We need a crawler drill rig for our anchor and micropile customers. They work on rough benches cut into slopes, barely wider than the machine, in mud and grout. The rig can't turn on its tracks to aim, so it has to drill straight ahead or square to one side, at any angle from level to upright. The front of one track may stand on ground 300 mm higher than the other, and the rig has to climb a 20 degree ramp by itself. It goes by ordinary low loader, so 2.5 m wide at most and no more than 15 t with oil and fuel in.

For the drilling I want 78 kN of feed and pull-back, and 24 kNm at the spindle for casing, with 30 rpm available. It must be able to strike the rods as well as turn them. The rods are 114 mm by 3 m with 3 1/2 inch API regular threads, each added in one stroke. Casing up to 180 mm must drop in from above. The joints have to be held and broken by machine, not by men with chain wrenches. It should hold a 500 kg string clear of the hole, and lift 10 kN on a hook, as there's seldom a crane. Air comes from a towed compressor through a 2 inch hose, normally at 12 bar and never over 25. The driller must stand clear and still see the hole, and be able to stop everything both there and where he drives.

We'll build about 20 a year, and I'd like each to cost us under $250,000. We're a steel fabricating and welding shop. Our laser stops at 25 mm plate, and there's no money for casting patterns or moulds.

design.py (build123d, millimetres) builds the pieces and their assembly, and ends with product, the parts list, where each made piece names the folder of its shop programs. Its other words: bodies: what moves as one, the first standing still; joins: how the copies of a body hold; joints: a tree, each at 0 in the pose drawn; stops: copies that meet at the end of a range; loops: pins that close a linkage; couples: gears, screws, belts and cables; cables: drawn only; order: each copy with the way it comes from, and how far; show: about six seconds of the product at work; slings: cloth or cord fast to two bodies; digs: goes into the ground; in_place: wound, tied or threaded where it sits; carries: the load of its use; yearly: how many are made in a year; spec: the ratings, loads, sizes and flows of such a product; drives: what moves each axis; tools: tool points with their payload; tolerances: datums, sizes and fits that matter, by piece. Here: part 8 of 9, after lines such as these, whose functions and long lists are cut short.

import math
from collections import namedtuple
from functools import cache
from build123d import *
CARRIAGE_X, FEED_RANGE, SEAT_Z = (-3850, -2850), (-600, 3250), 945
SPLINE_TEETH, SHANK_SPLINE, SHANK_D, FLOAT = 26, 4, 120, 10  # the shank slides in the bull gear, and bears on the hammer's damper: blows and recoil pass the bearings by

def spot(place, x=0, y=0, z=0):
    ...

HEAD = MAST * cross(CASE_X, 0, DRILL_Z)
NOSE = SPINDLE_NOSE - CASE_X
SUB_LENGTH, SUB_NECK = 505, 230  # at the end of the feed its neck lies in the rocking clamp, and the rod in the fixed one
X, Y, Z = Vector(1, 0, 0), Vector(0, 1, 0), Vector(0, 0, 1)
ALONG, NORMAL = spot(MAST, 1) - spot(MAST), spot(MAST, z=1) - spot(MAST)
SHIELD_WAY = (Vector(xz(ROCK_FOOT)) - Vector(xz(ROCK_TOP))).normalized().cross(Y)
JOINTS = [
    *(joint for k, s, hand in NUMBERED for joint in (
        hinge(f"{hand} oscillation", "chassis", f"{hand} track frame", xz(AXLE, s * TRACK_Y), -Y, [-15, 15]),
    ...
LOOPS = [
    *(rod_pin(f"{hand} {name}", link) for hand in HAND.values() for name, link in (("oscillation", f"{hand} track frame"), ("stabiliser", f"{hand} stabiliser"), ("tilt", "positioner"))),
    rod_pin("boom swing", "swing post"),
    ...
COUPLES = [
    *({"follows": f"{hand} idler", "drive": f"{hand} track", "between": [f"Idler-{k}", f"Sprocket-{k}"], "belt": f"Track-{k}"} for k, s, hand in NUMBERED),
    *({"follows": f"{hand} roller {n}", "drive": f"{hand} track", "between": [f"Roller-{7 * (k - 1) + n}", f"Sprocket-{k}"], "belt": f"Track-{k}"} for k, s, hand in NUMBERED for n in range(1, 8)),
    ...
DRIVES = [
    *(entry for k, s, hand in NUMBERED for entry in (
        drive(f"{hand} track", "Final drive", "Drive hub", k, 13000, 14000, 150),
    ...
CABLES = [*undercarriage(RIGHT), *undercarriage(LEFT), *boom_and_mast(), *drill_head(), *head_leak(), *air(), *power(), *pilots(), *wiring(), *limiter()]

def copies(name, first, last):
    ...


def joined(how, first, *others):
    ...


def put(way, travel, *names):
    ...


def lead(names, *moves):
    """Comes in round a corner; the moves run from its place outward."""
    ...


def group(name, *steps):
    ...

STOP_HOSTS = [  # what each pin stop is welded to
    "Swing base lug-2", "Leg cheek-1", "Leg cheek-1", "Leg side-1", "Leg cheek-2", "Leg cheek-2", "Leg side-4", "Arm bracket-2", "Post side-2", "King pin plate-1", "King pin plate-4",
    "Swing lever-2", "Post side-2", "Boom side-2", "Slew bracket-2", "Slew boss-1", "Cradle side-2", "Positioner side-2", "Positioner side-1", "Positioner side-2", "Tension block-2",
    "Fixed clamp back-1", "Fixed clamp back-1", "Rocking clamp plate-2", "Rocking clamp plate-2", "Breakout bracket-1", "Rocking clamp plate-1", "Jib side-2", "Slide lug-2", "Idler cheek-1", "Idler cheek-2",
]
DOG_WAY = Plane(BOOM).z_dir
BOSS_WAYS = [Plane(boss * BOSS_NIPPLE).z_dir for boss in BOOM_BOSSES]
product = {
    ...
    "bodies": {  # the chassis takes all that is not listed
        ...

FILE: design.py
        "boom": [
            "Boom side-1", "Boom side-2", "Boom top-1", "Boom belly-1", "Boom boss-1", "Boom boss-2", "Tilt sleeve-1", *copies("Bush 120", 1, 4), "Pin 80x260-1",
            "Cap 80-11", "Cap 80-14", "Bolt M16x35-20", "Bolt M16x35-25", "Pin 80x601-1", "Dog screw-1", "Pin stop-14", "Grease nipple-13", "Grease nipple-14",
        ],
        "positioner": [
            "Slew table-1", "Positioner side-1", "Positioner side-2", "Tilt boss-1", "Tilt boss-2", "Slew lever-1", "Slew boss-1", "Slewing ring outer-1",
            *copies("Bolt M16x60", 21, 40), "Pin 80x217-1", "Cap 80-13", "Cap 120-2", "Cap 80-15", "Bolt M16x35-22", "Bolt M16x35-24", "Bolt M16x35-26", "Pin 120x350-2",
            "Tilt cheek-1", "Tilt cheek-2", "Pin 80x176-1", "Pin 80x176-2", "Cap 80-16", "Bolt M16x35-27", "Pin stop-16", *copies("Pin stop", 18, 20),
        ],
        "cradle": [
            "Slewing ring inner-1", "Cradle base-1", "Cradle side-1", "Cradle side-2", "Cradle top-1", *copies("Cradle rib", 1, 4), "Slew bracket-1", "Slew bracket-2",
            "Pin 80x134-1", "Cap 80-12", "Bolt M16x35-21", "Bolt M16x35-23", *copies("Screw M20x60", 1, 24), "Slide barrel-1", "Pin 60x240-1", "Cap 60-9",
            *copies("Slide pad", 9, 16), *copies("Keeper", 5, 8), *copies("Bolt M16x80", 13, 24),
            "Cradle diaphragm-1", "Cradle diaphragm-2", *copies("Pad spacer", 5, 8), *copies("Pad shim", 5, 8), *copies("Grease nipple", 26, 29),
            "Bracket rib-1", "Pin stop-15", "Pin stop-17",
        ],
        "mast swing barrel": ["Slew barrel-1"],
        "mast swing rod": ["Slew rod-1"],
        "mast": [
            "Slide rod-1", "Mast beam-1", "Top rail-1", "Top rail-2", "Lower rail-1", "Lower rail-2", "Slide lug-1", "Slide lug-2", "Bearing cheek-1", "Motor cheek-1",
            "Feed bearing boss-1", "Lifting boss-1", "Lifting boss-2", "Mast top plate-1", "Idler cheek-1", "Idler cheek-2", "Tension lug-1", "Tension lug-2",
            "Mast foot flange-1", *copies("Feed stop", 1, 4), *copies("Tray bracket", 1, 7), *copies("Hose clip", 1, 6), *copies("Clip grommet", 1, 6), "Tray-1", "Hose duct-1", "Cheek strap-1", "Cheek strap-2",
            *copies("Bolt M12x25", 13, 24), *copies("Buffer", 1, 4), "Bush 60-5", "Feed motor-1", *copies("Bolt M12x30", 8, 19), "Tension block-1", "Tension block-2",
            "Pin 60x310-1", "Cap 60-10", "Cap 60-17", *copies("Bolt M16x35", 28, 30), "Bolt M16x35-33", *copies("Bolt M16x35", 35, 38), "Tension screw-1",
            "Tension screw-2", "Nut M20-1", "Nut M20-2", "Feed chain-1", "Drag chain-1", "Bolt M8x25-5", "Bolt M8x25-6", "Nut M8-1", "Nut M8-2", "Foot beam-1",
            "Foot flange-1", "Breakout bracket-1", "Breakout bracket-2", "Fixed clamp back-1", *copies("Jaw guide", 1, 4), "Fixed clamp front-1", "Mast shoe-1",
            "Shoe claw-1", "Shoe claw-2", "Jaw rod-1", "Jaw rod-2", "Pin 60x200-1", "Pin 60x200-2", "Pin 60x200-5", "Cap 60-11", "Cap 60-12", "Cap 60-15", "Cap 40-1",
            "Clamp bearer-1", *copies("Bolt M20x65", 1, 6), "Jib base-1", "Jib side-1", "Jib side-2", "Jib web-1", "Jib cap-1", "Pin 40x140-1", "Fork arm-1", "Fork arm-2",
            "Fork saddle-1", "Winch frame-1", *copies("Bolt M12x35", 27, 30), *copies("Bolt M16x40", 5, 8), "Pin 60x134-3",
            "Grease nipple-15", *copies("Grease nipple", 17, 21), *copies("Chain strip", 1, 5), *copies("Bolt M8x30", 1, 20),
            *copies("Pin stop", 21, 23), "Pin stop-26", *copies("Pin stop", 28, 31), "Mast skid-1",
        ],
        "right tilt barrel": ["Tilt barrel-1"],
        "right tilt rod": ["Tilt rod-1"],
        "left tilt barrel": ["Tilt barrel-2"],
        "left tilt rod": ["Tilt rod-2"],
        "feed sprocket": ["Feed hub-1", "Chain wheel-1", "Feed shaft-1"],
        "feed idler": ["Idler hub-1", "Chain wheel-2", "Bush 60-6", "Bush 60-7", "Grease nipple-16"],
        "carriage": [
            *copies("Slide pad", 1, 8), "Carriage plate-1", "Chain dog-1", "Carriage web-1", "Carriage web-2", "Head seat-1", "Chain pedestal-1", "Pedestal gusset-1",
            "Pedestal gusset-2", "Chain shelf-1", "Hose duct-2", "Chain roof-1", *copies("Keeper", 1, 4), *copies("Bolt M16x80", 1, 12), "Chain guard-1", "Bolt M12x45-57",
            "Bolt M12x45-58", "Bolt M8x30-21", "Bolt M8x30-22", "Nut M8-3", "Nut M8-4", "Case ring-1", "Case foot-1", *copies("Dowel", 1, 6), "Breather-1", "Oil plug-1",
            "Front cover-1", *copies("Bolt M12x80", 1, 20), *copies("Pinion bearing outer", 1, 8), "Spindle bearing cup-1", "Spindle bearing cup-2", "Rear cover-1",
            "Spindle seal-1", "Spindle seal-2", *copies("Bolt M20x50", 1, 8), *copies("Rotation motor", 1, 4), *copies("Bolt M16x45", 17, 24), "Hammer-1",
            *copies("Bolt M16x50", 3, 6), "Flushing swivel-1", *copies("Bolt M12x35", 21, 26),
            *copies("Pad spacer", 1, 4), *copies("Pad shim", 1, 4), *copies("Grease nipple", 22, 25), "Rotation manifold-1", *copies("Bolt M24x60", 1, 4), "Bearing shim-1", "Bearing shim-2", "Roof rib-1", "Roof rib-2",
        ],
        "pinion 1": ["Pinion-1", "Pinion bearing inner-1", "Pinion bearing inner-5", "Rotation motor shaft-1"],
        "pinion 2": ["Pinion-2", "Pinion bearing inner-2", "Pinion bearing inner-6", "Rotation motor shaft-2"],
        "pinion 3": ["Pinion-3", "Pinion bearing inner-3", "Pinion bearing inner-7", "Rotation motor shaft-3"],
        "pinion 4": ["Pinion-4", "Pinion bearing inner-4", "Pinion bearing inner-8", "Rotation motor shaft-4"],
        "bull gear": ["Bull gear-1", "Spindle bearing cone-1", "Spindle bearing cone-2"],
        "spindle": ["Spindle-1", "Saver sub-1", "Drill rod-1", "Starter rod-1"],
        "right fixed jaw": ["Jaw barrel-1", "Jaw die-1", "Jaw screw-1"],
        "left fixed jaw": ["Jaw barrel-2", "Jaw die-2", "Jaw screw-2"],
        "rocking clamp": [
            "Rocking clamp plate-1", "Rocking clamp plate-2", *copies("Jaw guide", 5, 8), "Lifting eye-1", "Clamp collar-1", "Clamp collar-2", "Clamp journal-1",
            "Clamp journal-2", "Jaw rod-3", "Jaw rod-4", "Pin 60x200-3", "Pin 60x200-4", "Pin 60x200-6", "Cap 60-13", "Cap 60-14", "Cap 60-16", "Bolt M16x35-31",
            "Bolt M16x35-32", "Bolt M16x35-34", "Pin stop-24", "Pin stop-25", "Pin stop-27",
        ],
        "right rocking jaw": ["Jaw barrel-3", "Jaw die-3", "Jaw screw-3"],
        "left rocking jaw": ["Jaw barrel-4", "Jaw die-4", "Jaw screw-4"],
        "breakout barrel": ["Breakout barrel-1"],
        "breakout rod": ["Breakout rod-1"],
        "sheave": ["Sheave-1"],
        "winch drum": ["Winch drum-1"],
    },
    "joins": [  # the welds are MAG fillets, but for the butt welds of the stub axles and the oiler
        *joined("weld", "Chassis side-1", "Pedestal plate-1", "Chassis web-1", "Cross member-1", "Cross member-2", "King pin plate-1", "King pin plate-3", "Axle tube-1", "Jack beam-1", "Leg spacer-1", "Leg spacer-2", "Chassis stub-1", "Rear deck-1", "Tank deck-1", "Tail plate-1"),
        *joined("weld", "Chassis web-1", "Swing base lug-1", "Swing base lug-2", "Chassis side-2", "Tank deck-1"),
        *joined("weld", "Pedestal plate-1", *copies("King pin plate", 1, 4), "Chassis side-2", "Tank deck-1"),
        *joined("weld", "Cross member-1", "Chassis side-2"),
        *joined("weld", "Cross member-2", "Chassis side-2"),
        *joined("weld", "Chassis side-2", "Axle tube-1", "Jack beam-2", "Leg spacer-3", "Leg spacer-4", "Chassis stub-2", "Arm bracket-1", "Arm bracket-2", "Rear deck-1", "Tank deck-1", "Tail plate-1"),
        *joined("weld", "Axle tube-1", "Stub axle-1", "Stub axle-2"),
        *joined("weld", "Leg spacer-2", "Leg cheek-1"),
        *joined("weld", "Leg spacer-1", "Leg cheek-1"),
        *joined("weld", "Leg spacer-3", "Leg cheek-2"),
        *joined("weld", "Leg spacer-4", "Leg cheek-2"),
        *joined("weld", "Leg cheek-1", "Chassis stub-1"),
        *joined("weld", "Leg cheek-2", "Chassis stub-2"),
        *joined("weld", "Arm bracket-2", "Arm stop-1"),
        *joined("weld", "Arm bracket-1", "Arm stop-1"),
        *joined("weld", "Rear deck-1", "Tail plate-1"),
        *joined("weld", "Rear deck-1", *copies("Outrigger", 1, 4)),
        *joined("weld", "Chassis side-1", "Outrigger-1", "Outrigger-2", "Valve bracket-1"),
        *joined("weld", "Chassis side-2", "Outrigger-3", "Outrigger-4"),
        *joined("weld", "Tail plate-1", "Hitch web-1", "Hitch jaw-1", "Hitch jaw-2"),
        *joined("weld", "Hitch web-1", "Hitch jaw-1", "Hitch jaw-2"),
        *joined("weld", "Leg side-1", "Leg back-1", "Leg belly-1", "Leg boss-1", "Foot stub-1"),
        *joined("weld", "Leg back-1", "Leg side-2"),
        *joined("weld", "Leg belly-1", "Leg side-2"),
        *joined("weld", "Leg side-2", "Leg boss-1", "Foot stub-1"),
        *joined("weld", "Foot sleeve-1", *copies("Foot rib", 1, 3)),
        *joined("weld", "Foot rib-3", "Foot pad-1"),
        *joined("weld", "Foot rib-2", "Foot pad-1"),
        *joined("weld", "Foot rib-1", "Foot pad-1"),
        *joined("weld", "Track frame side-1", "Track frame top-1", "Roller rail-2", "Track bulkhead-1", "Pivot sleeve-1", "Track stub-1"),
        *joined("weld", "Track frame top-1", "Track frame side-2", "Track bulkhead-1", "Carrier block-1", "Carrier block-2", "Lashing eye-1"),
        *joined("weld", "Track frame side-2", "Roller rail-1", "Track bulkhead-1", "Pivot sleeve-1", "Track stub-1"),
        *joined("weld", "Roller rail-1", "Track bulkhead-1"),
        *joined("weld", "Track bulkhead-1", "Drive plate-1"),
        *joined("weld", "Drive plate-1", "Drive gusset-1", "Drive gusset-2"),
        *joined("weld", "Track frame side-2", "Drive gusset-1", "Drive gusset-2"),
        *joined("weld", "Track frame side-1", "Idler guide-1", "Idler guide-2", "Recoil seat-1"),
        *joined("weld", "Track frame side-2", "Idler guide-3", "Idler guide-4", "Recoil seat-1"),
        *joined("weld", "Track frame top-1", "Recoil seat-1"),
        *joined("weld", "Leg side-3", "Leg back-2", "Leg belly-2", "Leg boss-2", "Foot stub-2"),
        *joined("weld", "Leg back-2", "Leg side-4"),
        *joined("weld", "Leg belly-2", "Leg side-4"),
        *joined("weld", "Leg side-4", "Leg boss-2", "Foot stub-2"),
        *joined("weld", "Foot sleeve-2", *copies("Foot rib", 4, 6)),
        *joined("weld", "Foot rib-6", "Foot pad-2"),
        *joined("weld", "Foot rib-5", "Foot pad-2"),
        *joined("weld", "Foot rib-4", "Foot pad-2"),
        *joined("weld", "Track frame side-3", "Track frame top-2", "Roller rail-4", "Track bulkhead-2", "Pivot sleeve-2", "Track stub-2"),
        *joined("weld", "Track frame top-2", "Track frame side-4", "Track bulkhead-2", "Carrier block-3", "Carrier block-4", "Lashing eye-2"),
        *joined("weld", "Track frame side-4", "Roller rail-3", "Track bulkhead-2", "Pivot sleeve-2", "Track stub-2"),
        *joined("weld", "Roller rail-3", "Track bulkhead-2"),
        *joined("weld", "Track bulkhead-2", "Drive plate-2"),
        *joined("weld", "Drive plate-2", "Drive gusset-3", "Drive gusset-4"),
        *joined("weld", "Track frame side-3", "Drive gusset-3", "Drive gusset-4"),
        *joined("weld", "Track frame side-3", "Idler guide-5", "Idler guide-6", "Recoil seat-2"),
        *joined("weld", "Track frame side-4", "Idler guide-7", "Idler guide-8", "Recoil seat-2"),
        *joined("weld", "Track frame top-2", "Recoil seat-2"),
        *joined("weld", "Pack floor-1", "Pack sill-1", "Pack sill-2", *copies("Engine mount seat", 1, 6)),
        *joined("weld", "Pack sill-1", "Pack post-1", "Pack post-2", "Kick rail-1"),
        *joined("weld", "Pack sill-2", "Pack post-3", "Pack post-4", "Kick rail-1"),
        *joined("weld", "Pack post-1", "Pack knee-1", "Kick rail-1", "Rear waist rail-1"),
        *joined("weld", "Pack post-2", "Pack knee-2", "Front waist rail-1"),
        *joined("weld", "Pack post-3", "Pack knee-3", "Kick rail-1", "Rear waist rail-1"),
        *joined("weld", "Pack post-4", "Pack knee-4", "Front waist rail-1"),
        *joined("weld", "Pack knee-1", "Pack ridge-1", "Rear roof rail-1"),
        *joined("weld", "Pack knee-2", "Pack ridge-1"),
        *joined("weld", "Pack knee-3", "Pack ridge-2", "Rear roof rail-1"),
        *joined("weld", "Pack knee-4", "Pack ridge-2", "Front roof rail-1"),
        *joined("weld", "Pack ridge-2", "Rear roof rail-1", "Front roof rail-1"),
        *joined("weld", "Pack ridge-1", "Rear roof rail-1", "Front roof rail-1"),
        *joined("weld", "Kick rail-1", "Door post-1", "Hinge post-1"),
        *joined("weld", "Rear waist rail-1", "Door post-1", "Hinge post-1"),
        *joined("weld", "Hinge post-1", "Hinge pin-1", "Hinge pin-2"),
        *joined("weld", "Hinge socket-2", "Door-1"),
        *joined("weld", "Hinge socket-1", "Door-1"),
        *joined("weld", "Door-1", *copies("Door slat", 1, 17)),
        *joined("weld", "Cooler grille-1", *copies("Grille slat", 1, 18)),
        *joined("weld", "Side panel-1", *copies("Side slat", 1, 12), "Radiator duct-1", "Radiator duct-2"),
        *joined("weld", "Radiator duct-1", "Radiator duct-2"),
        *joined("weld", "Side panel-2", *copies("Side slat", 13, 24)),
        *joined("weld", "Rear right hood-1", *copies("Right hood slat", 1, 4)),
        *joined("weld", "Rear left hood-1", *copies("Left hood slat", 1, 4)),

        *joined("weld", "Front hood-1", *copies("Front hood slat", 1, 4)),
        *joined("weld", "Platform grating-1", "Platform flange-1", "Platform nosing-1", "Rail hoop-1", "Back rail-1"),
        *joined("weld", "Rail hoop-1", "Side rung-1", "Side rung-2", "Back rung-1", "Back rung-2"),
        *joined("weld", "Back rail-1", "Rail hoop-1", "Back rung-1", "Back rung-2"),
        *joined("weld", "Tank floor-1", "Tank divider-1", "Tank shell-1", "Tank back-1", "Tank front-1"),
        *joined("weld", "Tank divider-1", "Tank shell-1", "Tank back-1", "Tank front-1"),
        *joined("weld", "Tank shell-1", "Tank back-1", "Tank front-1", "Filler-1", "Filler-2", "Filter ring-1", "Rest foot-1", "Oiler shelf-1", "Shelf gusset-1", "Shelf gusset-2"),
        *joined("weld", "Tank back-1", "Fuel port-1", "Fuel port-2", "Tank port-1", "Tank port-2", "Leak port-1"),
        *joined("weld", "Tank front-1", *copies("Leak port", 2, 4)),
        *joined("weld", "Fuel tank front-1", "Tank floor-1", "Tank divider-1", "Tank shell-1"),
        *joined("weld", "Tank shell-1", "Clean out frame-1", "Clean out frame-2", "Drain plug-1", "Drain plug-2", "Sight glass-1"),
        *joined("weld", "Rest foot-1", "Rest post-1", "Rest post-2"),
        *joined("weld", "Rest post-1", "Rest seat-1"),
        *joined("weld", "Rest post-2", "Rest seat-2"),
        *joined("weld", "Oiler shelf-1", "Shelf gusset-1", "Shelf gusset-2"),
        *joined("weld", "Oiler shell-1", "Oiler dish-1", "Oiler dish-2", "Oiler cap-1", "Oiler eye-1", "Oiler saddle-1", "Oiler saddle-2"),
        *joined("weld", "Oiler dish-1", "Oiler nozzle-1"),
        *joined("weld", "Oiler dish-2", "Oiler nozzle-2"),
        *joined("weld", "Oiler saddle-2", "Oiler foot-1"),
        *joined("weld", "Oiler saddle-1", "Oiler foot-1"),
        *joined("weld", "Oiler tube-1", "Oiler nozzle-1", "Oiler nozzle-2", "Hose tail-1", "Air valve-1"),
        *joined("weld", "Oiler shell-1", "Oil needle-1", "Relief valve-1", "Vessel plate-1"),
        *joined("weld", "Valve hood-1", "Valve hood front-1"),
        *joined("weld", "Valve door frame-1", "Door catch-1"),
        *joined("weld", "Valve door frame-2", "Door catch-2"),
        *joined("weld", "Arm ear-1", "King boss-1", "Arm tube-1"),
        *joined("weld", "Arm ear-2", "King boss-1", "Arm tube-1"),
        *joined("weld", "Arm tube-1", "Console end-1"),
        *joined("weld", "Console end-1", "Console shell-1"),
        *joined("weld", "Console shell-1", "Console end-2"),
        *joined("weld", "Post ear-1", "King boss-2", "Post side-1", "Post side-2", "Post back-1"),
        *joined("weld", "Post side-1", "Post back-1", "Post ear-2", "Swing lever-1", "Swing lever-2"),
        *joined("weld", "Post side-2", "Post back-1", "Post ear-2"),
        *joined("weld", "Post ear-2", "King boss-3", "Post back-1"),
        *joined("weld", "Boom side-1", "Boom top-1", "Boom belly-1", "Boom boss-1", "Boom boss-2", "Tilt sleeve-1"),
        *joined("weld", "Boom belly-1", "Boom side-2"),
        *joined("weld", "Boom top-1", "Boom side-2"),
        *joined("weld", "Boom side-2", "Boom boss-1", "Boom boss-2", "Tilt sleeve-1"),
        *joined("weld", "Slew table-1", "Positioner side-1", "Positioner side-2", "Tilt cheek-1", "Tilt cheek-2", "Slew lever-1", "Slew boss-1"),
        *joined("weld", "Positioner side-1", "Tilt boss-1"),
        *joined("weld", "Positioner side-2", "Tilt boss-2"),
        *joined("weld", "Slew lever-1", "Slew boss-1"),
        *joined("weld", "Cradle base-1", "Cradle side-1", "Cradle side-2", "Slew bracket-1"),
        *joined("weld", "Cradle side-2", "Cradle top-1", "Cradle rib-1", "Cradle rib-3"),
        *joined("weld", "Cradle side-1", "Cradle top-1", "Cradle rib-2", "Cradle rib-4", "Slew bracket-1", "Slew bracket-2"),
        *joined("weld", "Cradle top-1", *copies("Cradle rib", 1, 4)),
        *joined("weld", "Bracket rib-1", "Cradle side-1", "Slew bracket-1", "Slew bracket-2"),
        *(join for k in (1, 2) for join in joined("weld", f"Cradle diaphragm-{k}", "Cradle base-1", "Cradle side-1", "Cradle side-2", "Cradle top-1")),
        *joined("weld", "Mast beam-1", "Top rail-1", "Top rail-2", "Lower rail-1", "Lower rail-2", "Slide lug-1", "Slide lug-2", "Mast skid-1", "Bearing cheek-1", "Motor cheek-1", "Idler cheek-1", "Idler cheek-2", *copies("Tray bracket", 1, 7), *copies("Hose clip", 1, 6)),
        *joined("weld", "Top rail-1", "Feed stop-2", "Feed stop-3"),
        *joined("weld", "Top rail-2", "Motor cheek-1", "Feed stop-1", "Feed stop-4"),
        *joined("weld", "Bearing cheek-1", "Feed bearing boss-1", "Lifting boss-1", "Mast top plate-1"),
        *joined("weld", "Motor cheek-1", "Lifting boss-2", "Mast top plate-1"),
        *joined("weld", "Idler cheek-2", "Tension lug-1", "Mast foot flange-1"),
        *joined("weld", "Idler cheek-1", "Tension lug-2", "Mast foot flange-1"),
        *joined("weld", "Tray bracket-5", "Tray-1"),
        *joined("weld", "Tray bracket-3", "Tray-1"),
        *joined("weld", "Tray bracket-1", "Tray-1"),
        *joined("weld", "Tray bracket-7", "Tray-1"),
        *joined("weld", "Tray-1", "Hose duct-1"),
        *joined("weld", "Feed hub-1", "Chain wheel-1"),
        *joined("weld", "Idler hub-1", "Chain wheel-2"),
        *joined("weld", "Carriage plate-1", "Chain dog-1", "Carriage web-1", "Carriage web-2", "Chain pedestal-1"),
        *joined("weld", "Carriage web-2", "Head seat-1"),
        *joined("weld", "Carriage web-1", "Head seat-1"),
        *joined("weld", "Chain pedestal-1", "Pedestal gusset-1", "Pedestal gusset-2", "Chain shelf-1"),
        *joined("weld", "Pedestal gusset-1", "Chain shelf-1"),
        *joined("weld", "Pedestal gusset-2", "Chain shelf-1"),
        *joined("weld", "Chain shelf-1", "Hose duct-2"),
        *joined("weld", "Chain roof-1", "Hose duct-2", "Roof rib-1", "Roof rib-2"),
        *joined("weld", "Foot beam-1", "Foot flange-1", "Breakout bracket-1", "Breakout bracket-2", "Fixed clamp back-1", "Fixed clamp front-1", "Mast shoe-1", "Shoe claw-1", "Shoe claw-2"),
        *joined("weld", "Fixed clamp back-1", *copies("Jaw guide", 1, 4)),
        *joined("weld", "Jaw guide-2", "Fixed clamp front-1"),
        *joined("weld", "Jaw guide-1", "Fixed clamp front-1"),
        *joined("weld", "Jaw guide-3", "Fixed clamp front-1"),
        *joined("weld", "Mast shoe-1", "Shoe claw-1", "Shoe claw-2"),
        *joined("weld", "Rocking clamp plate-1", *copies("Jaw guide", 5, 8), "Clamp collar-1"),
        *joined("weld", "Jaw guide-8", "Rocking clamp plate-2", "Lifting eye-1"),
        *joined("weld", "Jaw guide-6", "Rocking clamp plate-2"),
        *joined("weld", "Jaw guide-5", "Rocking clamp plate-2"),
        *joined("weld", "Jaw guide-7", "Rocking clamp plate-2"),
        *joined("weld", "Rocking clamp plate-2", "Clamp collar-2"),
        *joined("weld", "Clamp collar-1", "Clamp journal-1"),
        *joined("weld", "Clamp collar-2", "Clamp journal-2"),
        *joined("weld", "Jib base-1", "Jib side-1", "Jib side-2"),
        *joined("weld", "Jib side-2", "Jib web-1", "Jib cap-1"),
        *joined("weld", "Jib side-1", "Jib web-1", "Jib cap-1"),
        *([host, f"Pin stop-{k}", "weld"] for k, host in enumerate(STOP_HOSTS, 1)),
        *joined("glue", "Rest seat-1", "Rest pad-1"),
        *joined("glue", "Rest seat-2", "Rest pad-2"),
        *joined("glue", "Gauge panel-1", "Type plate-1"),
        *joined("press", "Leg boss-1", "Bush 60-1", "Bush 60-2"),
        *joined("press", "Pivot sleeve-1", "Bush 160-1", "Bush 160-2"),
        *joined("press", "Leg boss-2", "Bush 60-3", "Bush 60-4"),
        *joined("press", "Pivot sleeve-2", "Bush 160-3", "Bush 160-4"),
        *joined("press", "King boss-1", "Bush 80-1", "Bush 80-2"),
        *joined("press", "King boss-2", "Bush 80-3", "Bush 80-4"),
        *joined("press", "King boss-3", "Bush 80-5", "Bush 80-6"),
        *joined("press", "Boom boss-1", "Bush 120-1", "Bush 120-2"),
        *joined("press", "Boom boss-2", "Bush 120-3", "Bush 120-4"),
        *joined("press", "Feed bearing boss-1", "Bush 60-5"),
        *joined("press", "Idler hub-1", "Bush 60-6", "Bush 60-7"),
        *joined("press", "Case ring-1", *copies("Dowel", 1, 6)),
        *joined("press", "Pinion-1", "Pinion bearing inner-1", "Pinion bearing inner-5"),
        *joined("press", "Pinion-2", "Pinion bearing inner-2", "Pinion bearing inner-6"),
        *joined("press", "Pinion-3", "Pinion bearing inner-3", "Pinion bearing inner-7"),
        *joined("press", "Pinion-4", "Pinion bearing inner-4", "Pinion bearing inner-8"),
        *joined("press", "Bull gear-1", "Spindle bearing cone-1", "Spindle bearing cone-2"),
        *joined("press", "Rear cover-1", "Spindle seal-1"),
        *joined("press", "Front cover-1", "Spindle seal-2"),
        *joined("crimp", "Pack post-2", *copies("Rivet nut M6", 1, 3), *copies("Rivet nut M6", 30, 32)),
        *joined("crimp", "Pack post-4", *copies("Rivet nut M6", 4, 6), *copies("Rivet nut M6", 33, 35)),
        *joined("crimp", "Front waist rail-1", *copies("Rivet nut M6", 7, 10)),
        *joined("crimp", "Pack post-3", *copies("Rivet nut M6", 11, 13), *copies("Rivet nut M6", 36, 38)),
        *joined("crimp", "Hinge post-1", *copies("Rivet nut M6", 14, 16)),
        *joined("crimp", "Door post-1", *copies("Rivet nut M6", 17, 19)),
        *joined("crimp", "Pack post-1", *copies("Rivet nut M6", 20, 22), *copies("Rivet nut M6", 27, 29)),
        *joined("crimp", "Rear waist rail-1", *copies("Rivet nut M6", 23, 26), "Rivet nut M8-1", "Rivet nut M8-2"),
        *joined("crimp", "Front roof rail-1", *copies("Rivet nut M6", 39, 42), *copies("Rivet nut M6", 50, 52)),
        *joined("crimp", "Rear roof rail-1", *copies("Rivet nut M6", 43, 49), "Rivet nut M8-3", "Rivet nut M8-4"),
        *joined("crimp", "Roof-1", *copies("Rivet nut M6", 53, 56), *copies("Rivet nut M8", 5, 8)),
        *joined("crimp", "Valve hood-1", *copies("Rivet nut M6", 57, 64)),
        *joined("clamp", "Battery-1", "Battery switch-1"),
        *joined("clamp", "Battery-2", "Battery fuse-1"),
        *joined("rests", "Hitch jaw-2", "Hitch pin-1"),
    ],
    "joints": JOINTS,
    "loops": LOOPS,
    "couples": COUPLES,
    "drives": DRIVES,
    "stops": [
        *({"joint": "feed", "at": at, "between": ["Carriage plate-1", f"Buffer-{k}"]} for k, at in zip((1, 3), FEED_RANGE)),
        *({"joint": "shank", "at": at, "between": ["Spindle-1", other]} for at, other in ((-FLOAT, "Hammer-1"), (0, "Flushing swivel-1"))),
        *({"joint": "control arm", "at": at, "between": ["Arm ear-1", "Arm stop-1"]} for at in (0, 90)),
    ],
    "slings": [["Drag chain-1", "mast", "carriage"]],
    "digs": ["Drill rod-1", "Starter rod-1"],
    "tools": [{"on": "Saver sub-1", "at": spot(HEAD, z=NOSE + SUB_LENGTH), "payload_kg": 500}],  # a string of rods lifted clear of the hole
    "cables": CABLES,
    "order": [
        group(
            "chassis",
            {"put": ["Chassis side-1"]},
            put(Z, 1060, "Pedestal plate-1"),
            put(Z, 1150, "Chassis web-1"),
            put(Z, 860, "Swing base lug-1"),
            put(Z, 750, "Swing base lug-2"),
            put(Z, 20, "Pin stop-1"),
            put(Z, 1220, "Cross member-1"),
            put(Z, 980, "Cross member-2"),
            put(Z, 1080, "King pin plate-1"),
            put(Z, 940, "King pin plate-2"),
            put(Z, 180, "King pin plate-3"),
            put(Z, 40, "King pin plate-4"),
            put(Z, 1260, "Chassis side-2"),
            put(-Y, 1120, "Axle tube-1"),
            put(-Y, 220, "Stub axle-1"),
            put(Y, 220, "Stub axle-2"),
            put(Z, 980, "Jack beam-1"),
            put(Z, 980, "Jack beam-2"),
            put(Z, 1200, "Leg spacer-1"),
            put(Z, 1030, "Leg spacer-2"),
            put(Z, 1200, "Leg spacer-3"),
            put(Z, 1030, "Leg spacer-4"),
            put(Z, 1230, "Leg cheek-1"),
            put(Z, 1230, "Leg cheek-2"),
            put(-Y, 740, "Chassis stub-1"),
            put(Y, 740, "Chassis stub-2"),
            put(Z, 460, "Arm bracket-1"),
            put(Z, 320, "Arm bracket-2"),
            put(Y, 350, "Arm stop-1"),
            put(Z, 880, "Rear deck-1"),
            put(-Y, 700, "Outrigger-1", "Outrigger-2"),
            put(Y, 700, "Outrigger-3", "Outrigger-4"),
            put(-Y, 700, "Valve bracket-1"),
            put(Z, 700, "Tank deck-1"),
            put(Z, 1040, "Tail plate-1"),
            put(Z, 1000, "Hitch web-1"),
            put(-Y, 1200, "Hitch jaw-1"),
            put(Z, 890, "Hitch jaw-2"),
            put(Z, 20, "Pin stop-8", "Pin stop-11"),
            put(-Z, 20, "Pin stop-10"),
            put(-Y, 20, "Pin stop-2", "Pin stop-3"),
            put(Y, 20, "Pin stop-5", "Pin stop-6"),
        ),
        {"put": ["@chassis"]},
        put(Z, 1050, "Hitch pin-1"),
        put(X, 1670, "Swing barrel-1", "Swing rod-1"),
        put(Z, 860, "Pin 60x134-1"),
        put(-Z, 430, "Cap 60-1"),
        put(-Z, 450, "Bolt M16x35-1"),
        group(
            "right stabiliser",
            group(
                "right stabiliser arm",
                {"put": ["Leg side-1"]},
                put(Z, 430, "Leg back-1"),
                put(Y, 100, "Leg belly-1"),
                put(Z, 580, "Leg side-2"),
                put(-Y, 150, "Leg boss-1"),
                put(-Y, 150, "Foot stub-1"),
                put(-Y, 20, "Pin stop-4"),
            ),
            {"put": ["@right stabiliser arm"]},
            put(Y, 60, "Bush 60-1"),
            put(-Y, 390, "Bush 60-2"),
            group(
                "right stabiliser foot",
                {"put": ["Foot sleeve-1"]},
                put(-Y, 60, "Foot rib-1"),
                put(Y, 180, "Foot rib-2"),
                put(Y, 60, "Foot rib-3"),
                put(-Y, 330, "Foot pad-1"),
            ),
            put(-Y, 330, "@right stabiliser foot"),
            put(-Y, 30, "Cap 80-1"),
            put(-Y, 60, "Bolt M16x35-2"),
            put(Z, 550, "Grease nipple-3"),
        ),
        put(Z, 1430, "@right stabiliser"),
        put(-Y, 740, "Pin 60x195-1"),
        put(Z, 1180, "Cap 60-2"),
        put(Y, 1430, "Bolt M16x35-3"),
        lead(["Leg barrel-1", "Leg rod-1"], NORMAL * 150, X * 1810),
        put(-Y, 740, "Pin 60x195-2"),
        put(Z, 920, "Cap 60-3"),
        put(Y, 1440, "Bolt M16x35-4"),
        put(-Y, 560, "Grease nipple-5", "Grease nipple-6"),
        put(-Y, 690, "Pin 60x110-1"),
        put(Y, 1460, "Cap 60-4"),
        put(Y, 1480, "Bolt M16x35-5"),
        group(
            "right jack",
            {"put": ["Jack barrel-1", "Jack rod-1"]},
        ),
        put(-Z, 1030, "@right jack"),
        put(-Z, 480, *copies("Bolt M12x35", 1, 4)),
        put(-Z, 310, "Jack foot-1"),
        put(-Z, 320, "Bolt M16x50-1"),
        group(
            "right track",
            group(
                "right track frame",
                {"put": ["Track frame side-1"]},
                put(Z, 20, "Track frame top-1"),
                put(Y, 250, "Recoil seat-1"),
                put(Y, 30, "Track frame side-2"),
                put(-Y, 300, "Roller rail-1"),
                put(-Y, 60, "Roller rail-2"),
                put(Z, 270, "Track bulkhead-1"),
                put(Z, 330, "Drive plate-1"),
                put(Y, 120, "Drive gusset-1", "Drive gusset-2"),
                put(-Y, 150, "Idler guide-1", "Idler guide-2"),
                put(Y, 150, "Idler guide-3", "Idler guide-4"),
                put(Z, 100, "Carrier block-1"),
                put(Z, 100, "Carrier block-2"),
                put(Z, 100, "Lashing eye-1"),
                put(-Y, 320, "Pivot sleeve-1"),
                put(Y, 300, "Track stub-1"),
            ),
            {"put": ["@right track frame"]},
            put(Y, 280, "Bush 160-1"),
            put(-Y, 110, "Bush 160-2"),
            put(Z, 150, "Grease nipple-1"),
            put(X, 730, "Idler yoke-1", "Idler-1"),
            put(-Y, 80, "Bolt M16x40-1"),
            put(Y, 250, "Bolt M16x40-2"),
            put(-Z, 170, "Roller shaft-1", "Roller-1", "Roller shaft-2", "Roller-2", "Roller shaft-3", "Roller-3", "Roller shaft-4", "Roller-4", "Roller shaft-5", "Roller-5", "Roller shaft-6", "Roller-6"),
            put(Z, 160, "Roller shaft-7", "Roller-7"),
            put(-Z, 140, *copies("Bolt M12x45", 1, 24)),
            put(Z, 140, *copies("Bolt M12x45", 25, 28)),
            group(
                "right final drive",
                {"put": ["Final drive-1", "Drive hub-1"]},
                put(-Y, 200, "Sprocket-1"),
                put(-Y, 220, *copies("Bolt M16x60", 1, 10)),
            ),
            put(-Y, 510, "@right final drive"),
            put(Y, 280, *copies("Bolt M16x45", 1, 8)),
            {"put": ["Track-1"], "in_place": "wound"},
            put(Y, 150, "Oscillation barrel-1", "Oscillation rod-1"),
            put(SHIELD_WAY, 50, "Cylinder guard-1"),
            put(SHIELD_WAY, 50, "Bolt M8x20-1", "Bolt M8x20-2"),
            put(Y, 50, "Cap 80-2"),
            put(Y, 70, "Bolt M16x35-6"),
        ),
        put(-Y, 520, "@right track"),
        put(-Y, 70, "Thrust plate-1"),
        put(-Y, 120, *copies("Bolt M20x60", 1, 4)),
        put(-Y, 450, "Cap 80-3"),
        put(-Y, 480, "Bolt M16x35-7"),
        group(
            "left stabiliser",
            group(
                "left stabiliser arm",
                {"put": ["Leg side-3"]},
                put(Z, 430, "Leg back-2"),
                put(Y, 100, "Leg belly-2"),
                put(Z, 580, "Leg side-4"),
                put(-Y, 150, "Leg boss-2"),
                put(Y, 150, "Foot stub-2"),
                put(Y, 20, "Pin stop-7"),
            ),
            {"put": ["@left stabiliser arm"]},
            put(Y, 390, "Bush 60-3"),
            put(-Y, 70, "Bush 60-4"),
            group(
                "left stabiliser foot",
                {"put": ["Foot sleeve-2"]},
                put(-Y, 60, "Foot rib-4"),
                put(Y, 180, "Foot rib-5"),
                put(Y, 60, "Foot rib-6"),
                put(-Y, 330, "Foot pad-2"),
            ),
            put(Y, 330, "@left stabiliser foot"),
            put(Y, 30, "Cap 80-4"),
            put(Y, 60, "Bolt M16x35-8"),
            put(Z, 550, "Grease nipple-4"),
        ),
        put(Z, 1430, "@left stabiliser"),
        put(Y, 740, "Pin 60x195-3"),
        put(Z, 1180, "Cap 60-5"),
        lead(["Bolt M16x35-9"], -Y * 37, Z * 1150),
        lead(["Leg barrel-2", "Leg rod-2"], NORMAL * 150, X * 1810),
        put(Y, 740, "Pin 60x195-4"),
        put(Z, 920, "Cap 60-6"),
        lead(["Bolt M16x35-10"], -Y * 37, Z * 890),
        put(Y, 560, "Grease nipple-7", "Grease nipple-8"),
        put(Y, 690, "Pin 60x110-2"),
        put(Z, 930, "Cap 60-7"),
        lead(["Bolt M16x35-11"], -Y * 37, Z * 900),
        group(
            "left jack",
            {"put": ["Jack barrel-2", "Jack rod-2"]},
        ),
        put(-Z, 1080, "@left jack"),
        put(-Z, 540, *copies("Bolt M12x35", 5, 8)),
        put(-Z, 360, "Jack foot-2"),
        put(-Z, 370, "Bolt M16x50-2"),
        group(
            "left track",
            group(
                "left track frame",
                {"put": ["Track frame side-3"]},
                put(Z, 20, "Track frame top-2"),
                put(Y, 250, "Recoil seat-2"),
                put(Y, 30, "Track frame side-4"),
                put(-Y, 300, "Roller rail-3"),
                put(-Y, 60, "Roller rail-4"),
                put(Z, 270, "Track bulkhead-2"),
                put(Z, 330, "Drive plate-2"),
                put(-Y, 120, "Drive gusset-3", "Drive gusset-4"),
                put(-Y, 150, "Idler guide-5", "Idler guide-6"),
                put(Y, 150, "Idler guide-7", "Idler guide-8"),
                put(Z, 100, "Carrier block-3"),
                put(Z, 100, "Carrier block-4"),
                put(Z, 100, "Lashing eye-2"),
                put(Y, 320, "Pivot sleeve-2"),
                put(-Y, 300, "Track stub-2"),
            ),
            {"put": ["@left track frame"]},
            put(-Y, 280, "Bush 160-3"),
            put(Y, 110, "Bush 160-4"),
            put(Z, 150, "Grease nipple-2"),
            put(X, 730, "Idler yoke-2", "Idler-2"),
            put(-Y, 250, "Bolt M16x40-3"),
            put(Y, 80, "Bolt M16x40-4"),
            put(-Z, 170, "Roller shaft-8", "Roller-8", "Roller shaft-9", "Roller-9", "Roller shaft-10", "Roller-10", "Roller shaft-11", "Roller-11", "Roller shaft-12", "Roller-12", "Roller shaft-13", "Roller-13"),
            put(Z, 160, "Roller shaft-14", "Roller-14"),
            put(-Z, 140, *copies("Bolt M12x45", 29, 52)),
            put(Z, 140, *copies("Bolt M12x45", 53, 56)),
            group(
                "left final drive",
                {"put": ["Final drive-2", "Drive hub-2"]},
                put(Y, 200, "Sprocket-2"),
                put(Y, 220, *copies("Bolt M16x60", 11, 20)),
            ),
            put(Y, 510, "@left final drive"),
            put(-Y, 280, *copies("Bolt M16x45", 9, 16)),
            {"put": ["Track-2"], "in_place": "wound"},
            put(-Y, 150, "Oscillation barrel-2", "Oscillation rod-2"),
            put(SHIELD_WAY, 50, "Cylinder guard-2"),
            put(SHIELD_WAY, 50, "Bolt M8x20-3", "Bolt M8x20-4"),
            put(-Y, 50, "Cap 80-5"),
            put(-Y, 70, "Bolt M16x35-12"),
        ),
        put(Y, 520, "@left track"),
        put(Y, 70, "Thrust plate-2"),
        put(Y, 120, *copies("Bolt M20x60", 5, 8)),
        put(Y, 450, "Cap 80-6"),
        put(Y, 480, "Bolt M16x35-13"),
        group(
            "pack frame",
            {"put": ["Pack floor-1"]},
            put(Z, 70, "Pack sill-1"),
            put(Z, 140, "Pack sill-2"),
            put(Z, 140, "Engine mount seat-1"),
            put(Z, 140, "Engine mount seat-2"),
            put(Z, 140, "Engine mount seat-3"),
            put(Z, 140, "Engine mount seat-4"),
            put(Z, 140, "Engine mount seat-5"),
            put(Z, 140, "Engine mount seat-6"),
            put(Z, 20, "Pack post-1"),
            put(Z, 890, "Pack post-2"),
            put(Z, 890, "Pack post-3"),
            put(Z, 890, "Pack post-4"),
            put(Z, 40, "Pack knee-1"),
            put(Z, 190, "Pack knee-2"),
            put(Z, 190, "Pack knee-3"),
            put(Z, 190, "Pack knee-4"),
            put(Z, 80, "Pack ridge-1"),
            put(Z, 80, "Pack ridge-2"),
            put(Z, 1100, "Kick rail-1"),
            put(Z, 320, "Rear waist rail-1"),
            put(Z, 320, "Front waist rail-1"),
            put(Z, 80, "Rear roof rail-1"),
            put(Z, 80, "Front roof rail-1"),
            put(X, 1070, "Door post-1"),
            put(X, 1070, "Hinge post-1"),
            group(
                "door",
                {"put": ["Door-1"]},
                put(X, 50, *copies("Door slat", 1, 17)),
            ),
            put(Z, 970, "Hinge pin-1", "Hinge socket-1"),
            put(Z, 460, "Hinge pin-2", "Hinge socket-2"),
            lead(["@door"], -Y * 20, -X * 200),
        ),
        put(Z, 860, "@pack frame"),
        lead(["Rivet nut M8-1", "Rivet nut M8-2"], X * 130, Z * 330),
        lead(["Rivet nut M8-3", "Rivet nut M8-4"], X * 30, Z * 100),
        put(X, 3530, *copies("Rivet nut M6", 1, 10)),
        put(-X, 200, *copies("Rivet nut M6", 11, 26)),
        put(-Y, 80, *copies("Rivet nut M6", 27, 32)),
        put(Y, 80, *copies("Rivet nut M6", 33, 38)),
        put(Z, 40, *copies("Rivet nut M6", 39, 52)),
        put(Z, 1190, *copies("Bolt M16x25", 1, 4)),
        put(Z, 1190, *copies("Bolt M12x25", 1, 4)),
        lead(["Bolt M16x25-5", "Bolt M16x25-6"], Z * 100, X * 3600),
        put(-X, 280, "Door latch-1"),
        lead(["Screw M6x10-1"], X * 100, -Y * 1180),
        put(X, 4580, "Screw M6x10-2"),
        put(-Y, 1200, "Latch bolt-1"),
        put(NORMAL, 1660, "Battery-1"),
        put(Z, 1160, "Battery-2"),
        put(Z, 1180, *copies("Bolt M8x25", 1, 4)),
        put(-Z, 450, *copies("Lock nut M8", 1, 4)),
        put(Z, 950, "Battery switch-1"),
        put(Z, 950, "Battery fuse-1"),
        put(Z, 1060, *copies("Engine mount", 1, 4)),
        group(
            "engine",
            {"put": ["Engine-1"]},
            put(Y, 510, "Pumps-1"),
            lead(["Bolt M12x50-1", "Bolt M12x50-2"], Y * 52, -X * 290),
            lead(["Bolt M12x50-3", "Bolt M12x50-4"], Y * 52, X * 290),
        ),
        put(Z, 1110, "@engine"),
        put(Z, 1010, *copies("Bolt M12x35", 9, 12)),
        put(-Y, 390, "Radiator-1"),
        lead(["Bolt M12x20-1", "Bolt M12x20-2"], Z * 22, X * 4280),
        lead(["Oil cooler-1"], Z * 900, X * 60, Z * 260),
        lead(["Bolt M12x30-1", "Bolt M12x30-2"], Z * 900, X * 60, Z * 280),
        lead(["Bolt M12x30-3", "Bolt M12x30-4"], Z * 40, X * 60, Z * 1140),
        put(-Z, 450, *copies("Lock nut M12", 1, 4)),
        lead(["Cooler stay-1"], X * 110, Z * 360),
        put(Z, 320, "Bolt M8x20-5", "Bolt M8x20-6"),
        lead(["Bolt M8x20-7", "Bolt M8x20-8"], X * 120, Z * 320),
        lead(["Header tank-1"], X * 30, Z * 200),
        lead(["Bolt M8x20-9", "Bolt M8x20-10"], X * 22, Z * 100),
        put(Z, 1160, "Front panel-1"),
        lead(["Grommet-1", "Grommet-2", "Leak grommet-1"], X * 15, Z * 1000),
        put(X, 3530, *copies("Screw M6x16", 1, 6)),
        group(
            "front hood",
            {"put": ["Front hood-1"]},
            put(Vector(-0.866, 0, -0.5), 130, *copies("Front hood slat", 1, 4)),
            put(Vector(0.866, 0, 0.5), 30, "Hose grommet-1"),
        ),
        put(Z, 280, "@front hood"),
        put(X, 3530, *copies("Screw M6x16", 7, 10)),
        put(Z, 40, *copies("Screw M6x16", 11, 14)),
        group(
            "rear right hood",
            {"put": ["Rear right hood-1"]},
            put(Vector(0.866, 0, -0.5), 130, *copies("Right hood slat", 1, 4)),
        ),
        put(Z, 280, "@rear right hood"),
        group(
            "travel controls",
            {"put": ["Rear left hood-1"]},
            put(Vector(0.866, 0, -0.5), 130, *copies("Left hood slat", 1, 4)),
            put(Z, 130, "Travel levers-1"),
            put(Vector(0.866, 0, -0.5), 80, "Screw M6x10-3", "Screw M6x10-4"),
            put(Vector(-0.866, 0, 0.5), 200, "Stop button-1"),
            put(Vector(0.866, 0, -0.5), 70, "Button nut-1"),
        ),
        put(Z, 280, "@travel controls"),
        put(-X, 200, *copies("Screw M6x16", 15, 18)),
        put(Z, 40, *copies("Screw M6x16", 19, 22)),
        group(
            "gauge panel",
            {"put": ["Gauge panel-1"]},
            put(-X, 20, "Type plate-1"),
            put(-X, 80, "Instruments-1"),
            put(X, 90, *copies("Screw M6x10", 5, 8)),
            put(-Y, 380, "Control box-1"),
            put(-X, 60, "Screw M6x10-9", "Screw M6x10-10"),
            put(X, 70, "Stop relay board-1"),
            put(X, 70, *copies("Screw M3x8", 1, 4)),
            put(-Y, 350, "Control box lid-1"),
            put(X, 40, *copies("Screw M4x12", 1, 4)),
        ),
        put(-X, 250, "@gauge panel"),
        group(
            "cooler grille",
            {"put": ["Cooler grille-1"]},
            put(X, 50, *copies("Grille slat", 1, 18)),
        ),
        put(-X, 250, "@cooler grille"),
        put(-X, 200, *copies("Screw M6x16", 23, 34)),
        group(
            "right side panel",
            {"put": ["Side panel-1"]},
            put(Y, 50, *copies("Side slat", 1, 12)),
            put(Y, 130, "Radiator duct-1"),
            put(Y, 130, "Radiator duct-2"),
            put(-Y, 30, "Name plate-1"),
            put(-Y, 30, *copies("Screw M6x16", 35, 38)),
            put(Y, 30, *copies("Nut M6", 1, 4)),
        ),
        put(-Y, 200, "@right side panel"),
        put(-Y, 80, *copies("Screw M6x16", 39, 44)),
        group(
            "left side panel",
            {"put": ["Side panel-2"]},
            put(-Y, 50, *copies("Side slat", 13, 24)),
            put(Y, 30, "Name plate-2"),
            put(Y, 30, *copies("Screw M6x16", 45, 48)),
            put(-Y, 30, *copies("Nut M6", 5, 8)),
        ),
        put(Y, 110, "@left side panel"),
        put(Y, 80, *copies("Screw M6x16", 49, 54)),
        put(Z, 30, "Roof-1"),
        put(Z, 40, *copies("Rivet nut M6", 53, 56)),
        put(Z, 40, *copies("Rivet nut M8", 5, 8)),
        put(Z, 40, *copies("Screw M6x20", 1, 6)),
        put(Z, 20, "Roof hatch-1"),
        put(Z, 30, "Beacon-1"),
        put(Z, 180, "Screw M6x20-7", "Screw M6x20-8"),
        lead(["Screw M6x20-9", "Screw M6x20-10"], Z * 22, -Y * 340),
        put(Z, 250, "Silencer-1"),
        lead(["Bolt M8x20-11", "Bolt M8x20-13"], Z * 22, -Y * 470),
        lead(["Bolt M8x20-12", "Bolt M8x20-14"], Z * 22, Y * 1690),
        group(
            "platform",
            {"put": ["Platform grating-1"]},
            put(Z, 70, "Platform flange-1"),
            put(Z, 70, "Platform nosing-1"),
            put(Z, 20, "Rail hoop-1"),
            put(Z, 1250, "Back rail-1"),
            put(-Y, 70, "Side rung-1"),
            put(-Y, 70, "Side rung-2"),
            put(X, 710, "Back rung-1"),
            put(X, 710, "Back rung-2"),
        ),
        put(Y, 820, "@platform"),
        lead([*copies("Bolt M12x30", 5, 7)], -X * 32, -Z * 740),
        put(Z, 1270, *copies("Valve bank", 1, 3)),
        lead([*copies("Bolt M12x35", 13, 18)], -X * 37, Z * 1220),
        group(
            "tank and oiler",
            group(
                "tank",
                {"put": ["Tank floor-1"]},
                put(Z, 20, "Tank divider-1"),
                put(Z, 860, "Tank shell-1"),
                put(Z, 860, "Tank back-1"),
                put(Z, 860, "Tank front-1"),
                put(X, 60, "Fuel tank front-1"),
                put(-X, 70, "Fuel port-1", "Fuel port-2", "Leak port-1"),
                put(X, 70, *copies("Leak port", 2, 4)),
                put(-X, 70, "Tank port-1"),
                put(-X, 70, "Tank port-2"),
                put(Z, 30, "Clean out frame-1", "Clean out frame-2"),
                put(-Y, 30, "Drain plug-1"),
                put(Y, 30, "Drain plug-2", "Sight glass-1"),
                put(Z, 40, "Filler-1"),
                put(Z, 100, "Filler-2"),
                put(Z, 80, "Filter ring-1"),
                put(Z, 80, "Rest foot-1"),
                put(Z, 70, "Rest post-1"),
                put(Z, 530, "Rest post-2"),
                put(Z, 80, "Rest seat-1", "Rest seat-2"),
                put(Z, 1210, "Oiler shelf-1"),
                put(-Y, 410, "Shelf gusset-1"),
                put(-Y, 410, "Shelf gusset-2"),
            ),
            {"put": ["@tank"]},
            put(Z, 80, "Rest pad-1", "Rest pad-2"),
            put(-X, 60, "Suction cock-1", "Suction cock-2", "Fuel cock-1"),
            put(Z, 900, "Return filter-1"),
            put(Z, 540, "Clean out gasket-1", "Clean out gasket-2"),
            put(Z, 540, "Clean out lid-1", "Clean out lid-2"),
            put(Z, 540, *copies("Bolt M10x25", 1, 20)),
            put(Z, 540, *copies("Bolt M10x20", 1, 4)),
            group(
                "oiler",
                {"put": ["Oiler shell-1"]},
                put(Z, 420, "Oiler dish-1"),
                put(Z, 420, "Oiler dish-2"),
                put(-X, 30, "Oiler nozzle-1"),
                put(X, 30, "Oiler nozzle-2"),
                put(Z, 30, "Oiler cap-1"),
                put(Z, 30, "Oiler eye-1"),
                put(-Z, 60, "Oiler saddle-1"),
                put(-Z, 100, "Oiler saddle-2"),
                put(-Y, 380, "Oiler foot-1"),
                put(X, 820, "Oiler tube-1"),
                put(Z, 430, "Oil needle-1"),
                put(Z, 100, "Relief valve-1"),
                put(-Y, 60, "Vessel plate-1"),
                put(-X, 40, "Hose tail-1"),
                put(X, 40, "Air valve-1"),
            ),
            put(Z, 1200, "@oiler"),
            put(-Z, 220, *copies("Bolt M12x25", 5, 8)),
        ),
        lead(["@tank and oiler"], X * 170, Z * 1280),
        put(Z, 520, "Flushing valve-1"),
        lead(["Bolt M12x35-19", "Bolt M12x35-20"], -Z * 45, -Y * 450),
        put(Z, 1410, *copies("Bolt M12x25", 9, 12)),
        put(Z, 1410, "Stability limiter-1"),
        put(Z, 1410, "Bolt M8x20-15", "Bolt M8x20-16"),
        group(
            "valve hood",
            {"put": ["Valve hood-1"]},
            put(Z, 850, "Valve hood front-1"),
        ),
        put(Z, 1410, "@valve hood"),
        put(-Y, 470, "Screw M6x12-1", "Screw M6x12-2"),
        put(Y, 470, "Screw M6x12-3", "Screw M6x12-4"),
        put(-Y, 470, *copies("Rivet nut M6", 57, 60)),
        put(Y, 470, *copies("Rivet nut M6", 61, 64)),
        group("right door frame", {"put": ["Valve door frame-1"]}, put(-Y, 30, "Door catch-1")),
        put(Z, 1290, "@right door frame"),
        group("left door frame", {"put": ["Valve door frame-2"]}, put(Y, 30, "Door catch-2")),
        put(Z, 1290, "@left door frame"),
        group("right valve door", {"put": ["Valve door-1"]}, put(-Y, 30, "Bow handle-1"), put(Y, 30, "Screw M6x8-1", "Screw M6x8-2")),
        lead(["@right valve door"], -Z * 25, -Y * 30, Z * 1290),
        group("left valve door", {"put": ["Valve door-2"]}, put(Y, 30, "Bow handle-2"), put(-Y, 30, "Screw M6x8-3", "Screw M6x8-4")),
        lead(["@left valve door"], -Z * 25, Y * 30, Z * 1290),
        put(-Y, 470, *copies("Screw M6x20", 11, 14)),
        put(Y, 470, *copies("Screw M6x20", 15, 18)),
        group(
            "control arm",
            group(
                "control arm frame",
                {"put": ["Arm ear-1"]},
                put(Z, 80, "King boss-1"),
                put(X, 230, "Arm tube-1"),
                put(Z, 30, "Arm ear-2"),
                put(Z, 170, "Console end-1"),
                put(Z, 320, "Console shell-1"),
                put(Z, 320, "Console end-2"),
            ),
            {"put": ["@control arm frame"]},
            put(-Z, 120, "Bush 80-1"),
            put(Z, 210, "Bush 80-2"),
            put(Z, 320, "Drilling desk-1"),
            put(-Z, 50, "Bolt M10x20-5", "Bolt M10x20-6"),
        ),
        put(Y, 400, "@control arm"),
        put(Z, 1170, "Pin 80x160-1"),
        put(Z, 1000, "Grease nipple-9"),
        put(Y, 250, "Cap 80-7"),
        lead(["Bolt M16x35-14"], -Z * 37, Y * 210),
        put(Z, 1170, "Lock pin-1"),
        group(
            "swing post and boom",
            group(
                "swing post frame",
                {"put": ["Post ear-1"]},
                put(Z, 90, "King boss-2"),
                put(Z, 50, "Post side-1"),
                put(Z, 880, "Post side-2"),
                put(Z, 880, "Post back-1"),
                put(Z, 20, "Post ear-2"),
                put(Z, 90, "King boss-3"),
                put(Z, 830, "Swing lever-1"),
                put(Z, 720, "Swing lever-2"),
                put(Y, 20, "Pin stop-9", "Pin stop-13"),
                put(Z, 20, "Pin stop-12"),
            ),
            {"put": ["@swing post frame"]},
            put(-Z, 60, "Bush 80-3"),
            lead(["Bush 80-4"], Z * 60, -Y * 400),
            lead(["Bush 80-5"], -Z * 60, -Y * 400),
            put(Z, 60, "Bush 80-6"),
            put(X, 400, "Lift barrel-1", "Lift rod-1"),
            put(Y, 370, "Pin 80x350-1"),
            put(Y, 30, "Grease nipple-12"),
            put(-Y, 160, "Cap 80-8"),
            put(-Y, 190, "Bolt M16x35-15"),
            group(
                "boom",
                group(
                    "boom box",
                    {"put": ["Boom side-1"]},
                    put(Z, 270, "Boom top-1"),
                    put(Y, 240, "Boom belly-1"),
                    put(Z, 550, "Boom side-2"),
                    put(-Y, 290, "Boom boss-1"),
                    put(-Y, 310, "Boom boss-2"),
                    put(-Y, 370, "Tilt sleeve-1"),
                    put(Y, 20, "Pin stop-14"),
                ),
                {"put": ["@boom box"]},
                put(Y, 160, "Bush 120-1", "Bush 120-3"),
                put(-Y, 160, "Bush 120-2", "Bush 120-4"),
                put(BOSS_WAYS[0], 60, "Grease nipple-13"),
                put(BOSS_WAYS[1], 60, "Grease nipple-14"),
            ),
            put(X, 1610, "@boom"),
            put(Y, 370, "Pin 120x350-1"),
            put(-Y, 160, "Cap 120-1"),
            put(-Y, 190, "Bolt M16x35-19"),
            put(Y, 370, "Pin 80x260-1"),
            put(-Y, 210, "Cap 80-11"),
            put(-Y, 230, "Bolt M16x35-20"),
        ),
        put(X, 1950, "@swing post and boom"),
        put(-Z, 580, "Pin 80x160-2"),
        put(-Z, 420, "Grease nipple-10"),
        lead(["Cap 80-9"], Z * 700, -Y * 250, Z * 1000),
        put(Z, 1650, "Bolt M16x35-16"),
        put(Z, 890, "Pin 80x160-3"),
        put(Z, 740, "Grease nipple-11"),
        lead(["Cap 80-10"], -Z * 30, -Y * 250, Z * 1000),
        lead(["Bolt M16x35-17"], -Z * 60, -Y * 250, Z * 970),
        put(Z, 1570, "Pin 60x134-2"),
        put(-Z, 640, "Cap 60-8"),
        put(-Z, 670, "Bolt M16x35-18"),
        group(
            "positioner and cradle",
            group(
                "positioner",
                {"put": ["Slew table-1"]},
                put(-Y, 400, "Positioner side-1"),
                put(Y, 210, "Positioner side-2"),
                put(-Y, 380, "Tilt boss-1"),
                put(Y, 190, "Tilt boss-2"),
                put(-Y, 260, "Tilt cheek-1"),
                put(Y, 60, "Tilt cheek-2"),
                put(NORMAL, 20, "Slew lever-1"),
                put(NORMAL, 110, "Slew boss-1"),
                put(-NORMAL, 20, "Pin stop-16"),
                put(Y, 20, "Pin stop-18", "Pin stop-19"),
                put(-Y, 20, "Pin stop-20"),
            ),
            {"put": ["@positioner"]},
            group(
                "cradle and swing cylinder",
                group(
                    "cradle",
                    {"put": ["Cradle base-1"]},
                    put(NORMAL, 20, "Cradle side-1"),
                    put(NORMAL, 210, "Cradle side-2"),
                    put(NORMAL, 210, "Cradle diaphragm-1", "Cradle diaphragm-2"),
                    put(NORMAL, 20, "Cradle top-1"),
                    put(Y, 140, "Cradle rib-1"),
                    put(-Y, 140, "Cradle rib-2"),
                    put(Y, 140, "Cradle rib-3"),
                    put(-Y, 140, "Cradle rib-4"),
                    put(-Y, 140, "Slew bracket-1"),
                    put(-Y, 390, "Slew bracket-2"),
                    put(-Y, 390, "Bracket rib-1"),
                    put(NORMAL, 20, "Pin stop-15"),
                    put(Y, 20, "Pin stop-17"),
                ),
                {"put": ["@cradle"]},
                put(-NORMAL, 90, "Slewing ring outer-1", "Slewing ring inner-1"),
                put(-NORMAL, 110, *copies("Screw M20x60", 1, 24)),
                put(-Y, 160, "Slew barrel-1", "Slew rod-1"),
                put(NORMAL, 260, "Pin 80x134-1"),
                put(-NORMAL, 40, "Cap 80-12"),
                put(-NORMAL, 60, "Bolt M16x35-21"),
            ),
            put(NORMAL, 130, "@cradle and swing cylinder"),
            put(-NORMAL, 340, *copies("Bolt M16x60", 21, 40)),
            put(-NORMAL, 480, "Pin 80x217-1"),
            put(NORMAL, 160, "Cap 80-13"),
            put(NORMAL, 190, "Bolt M16x35-22"),
            put(-ALONG, 1250, "Slide barrel-1", "Slide rod-1"),
            put(Y, 480, "Pin 60x240-1"),
            lead(["Cap 60-9"], -Y * 15, -NORMAL * 500),
            lead(["Bolt M16x35-23"], -Y * 37, -NORMAL * 500),
            put(-NORMAL, 200, "Tilt barrel-1", "Tilt rod-1"),
            put(-NORMAL, 200, "Tilt barrel-2", "Tilt rod-2"),
            lead(["Pin 80x176-1"], Y * 190, -NORMAL * 700),
            lead(["Pin 80x176-2"], -Y * 190, -NORMAL * 700),
            put(-Y, 260, "Cap 80-15"),
            put(Y, 60, "Cap 80-16"),
            put(-Y, 280, "Bolt M16x35-26"),
            put(Y, 80, "Bolt M16x35-27"),
        ),
        put(NORMAL, 900, "@positioner and cradle"),
        put(Y, 1300, "Pin 120x350-2"),
        put(-Y, 940, "Cap 120-2"),
        put(-Y, 970, "Bolt M16x35-24"),
        put(Y, 1420, "Pin 80x601-1"),

        lead(["Dog screw-1"], DOG_WAY * 130, Y * 1200),
        put(-Y, 820, "Cap 80-14"),
        put(-Y, 840, "Bolt M16x35-25"),
        group(
            "mast",
            group(
                "mast beam",
                {"put": ["Mast beam-1"]},
                put(NORMAL, 20, "Top rail-1"),
                put(NORMAL, 40, "Top rail-2"),
                put(-Y, 110, "Lower rail-1"),
                put(Y, 110, "Lower rail-2"),
                put(-Y, 130, "Slide lug-1"),
                put(Y, 130, "Slide lug-2"),
                put(-NORMAL, 130, "Mast skid-1"),
                put(-Y, 70, "Bearing cheek-1"),
                put(Y, 70, "Motor cheek-1"),
                put(-Y, 70, "Feed bearing boss-1"),
                put(-Y, 60, "Lifting boss-1"),
                put(Y, 60, "Lifting boss-2"),
                put(NORMAL, 350, "Mast top plate-1"),
                put(-Y, 90, "Idler cheek-1"),
                put(Y, 90, "Idler cheek-2"),
                put(NORMAL, 200, "Tension lug-1"),
                put(NORMAL, 200, "Tension lug-2"),
                put(NORMAL, 390, "Mast foot flange-1"),
                put(NORMAL, 150, *copies("Feed stop", 1, 4)),
                put(Y, 20, "Pin stop-29", "Pin stop-31"),
                put(-Y, 20, "Pin stop-30"),
                put(-Y, 90, "Tray bracket-1"),
                put(-Y, 580, "Tray bracket-2"),
                put(-Y, 580, "Tray bracket-3"),
                put(-Y, 580, "Tray bracket-4"),
                put(-Y, 580, "Tray bracket-5"),
                put(-Y, 580, "Tray bracket-6"),
                put(-Y, 580, "Tray bracket-7"),
                put(-Y, 120, "Hose clip-1"),
                put(Y, 120, *copies("Hose clip", 2, 6)),
                put(NORMAL, 240, "Tray-1"),
                put(NORMAL, 240, "Hose duct-1"),
            ),
            {"put": ["@mast beam"]},
            put(ALONG, 30, *copies("Clip grommet", 1, 6)),
            put(NORMAL, 340, "Cheek strap-1", "Cheek strap-2"),
            put(-Y, 580, *copies("Bolt M12x25", 13, 16)),
            put(Y, 90, *copies("Bolt M12x25", 17, 20)),
            lead(["Buffer-1", "Buffer-2"], ALONG * 50, NORMAL * 130),
            lead(["Buffer-3", "Buffer-4"], -ALONG * 50, NORMAL * 130),
            put(NORMAL, 340, *copies("Chain strip", 1, 5)),
            put(NORMAL, 340, *copies("Bolt M8x30", 1, 20)),
            put(Y, 340, "Bush 60-5"),
            put(NORMAL, 120, "Grease nipple-15"),
            group(
                "feed sprocket",
                {"put": ["Feed hub-1"]},
                put(-Y, 130, "Chain wheel-1"),
            ),
            put(NORMAL, 290, "@feed sprocket"),
            put(Y, 340, "Feed motor-1", "Feed shaft-1"),
            put(Y, 400, *copies("Bolt M12x30", 8, 19)),
            group(
                "feed idler",
                group(
                    "feed idler wheel",
                    {"put": ["Idler hub-1"]},
                    put(-Y, 130, "Chain wheel-2"),
                ),
                {"put": ["@feed idler wheel"]},
                put(Y, 70, "Bush 60-6"),
                put(-Y, 70, "Bush 60-7"),
                put(NORMAL, 90, "Grease nipple-16"),
            ),
            put(NORMAL, 290, "@feed idler"),
            group("left tension block", {"put": ["Tension block-2"]}, put(Y, 20, "Pin stop-21")),
            put(NORMAL, 220, "Tension block-1"),
            put(NORMAL, 220, "@left tension block"),
            put(Y, 660, "Pin 60x310-1"),
            put(-Y, 530, "Cap 60-10"),
            put(-Y, 550, "Bolt M16x35-28"),
            lead(["Tension screw-1"], -ALONG * 60, -Y * 560),
            lead(["Tension screw-2"], -ALONG * 60, Y * 380),
            lead(["Nut M20-1"], -ALONG * 100, -Y * 560),
            lead(["Nut M20-2"], -ALONG * 100, Y * 380),
            put(-Y, 570, "Slide pad-1", "Slide pad-3"),
            put(Y, 390, "Slide pad-2", "Slide pad-4"),
            group(
                "carriage",
                {"put": ["Carriage plate-1"]},
                put(NORMAL, 20, "Chain dog-1"),
                put(NORMAL, 70, "Carriage web-1"),
                put(NORMAL, 180, "Carriage web-2"),
                put(NORMAL, 20, "Head seat-1"),
                put(NORMAL, 210, "Chain pedestal-1"),
                put(NORMAL, 380, "Pedestal gusset-1"),
                put(NORMAL, 380, "Pedestal gusset-2"),
                put(NORMAL, 20, "Chain shelf-1"),
                put(NORMAL, 20, "Hose duct-2"),
                put(NORMAL, 70, "Chain roof-1"),
                put(NORMAL, 30, "Roof rib-1", "Roof rib-2"),
            ),
            put(NORMAL, 110, "@carriage"),
            put(-Y, 570, "Pad spacer-1", "Pad spacer-3"),
            put(Y, 390, "Pad spacer-2", "Pad spacer-4"),
            put(-Y, 570, "Pad shim-1", "Pad shim-3"),
            put(Y, 390, "Pad shim-2", "Pad shim-4"),
            put(-Y, 570, "Slide pad-5", "Slide pad-7"),
            put(Y, 390, "Slide pad-6", "Slide pad-8"),
            put(-Y, 570, "Grease nipple-22", "Grease nipple-24"),
            put(Y, 390, "Grease nipple-23", "Grease nipple-25"),
            put(-Y, 570, "Keeper-1", "Keeper-3"),
            put(Y, 390, "Keeper-2", "Keeper-4"),
            put(-NORMAL, 460, *copies("Bolt M16x80", 1, 12)),
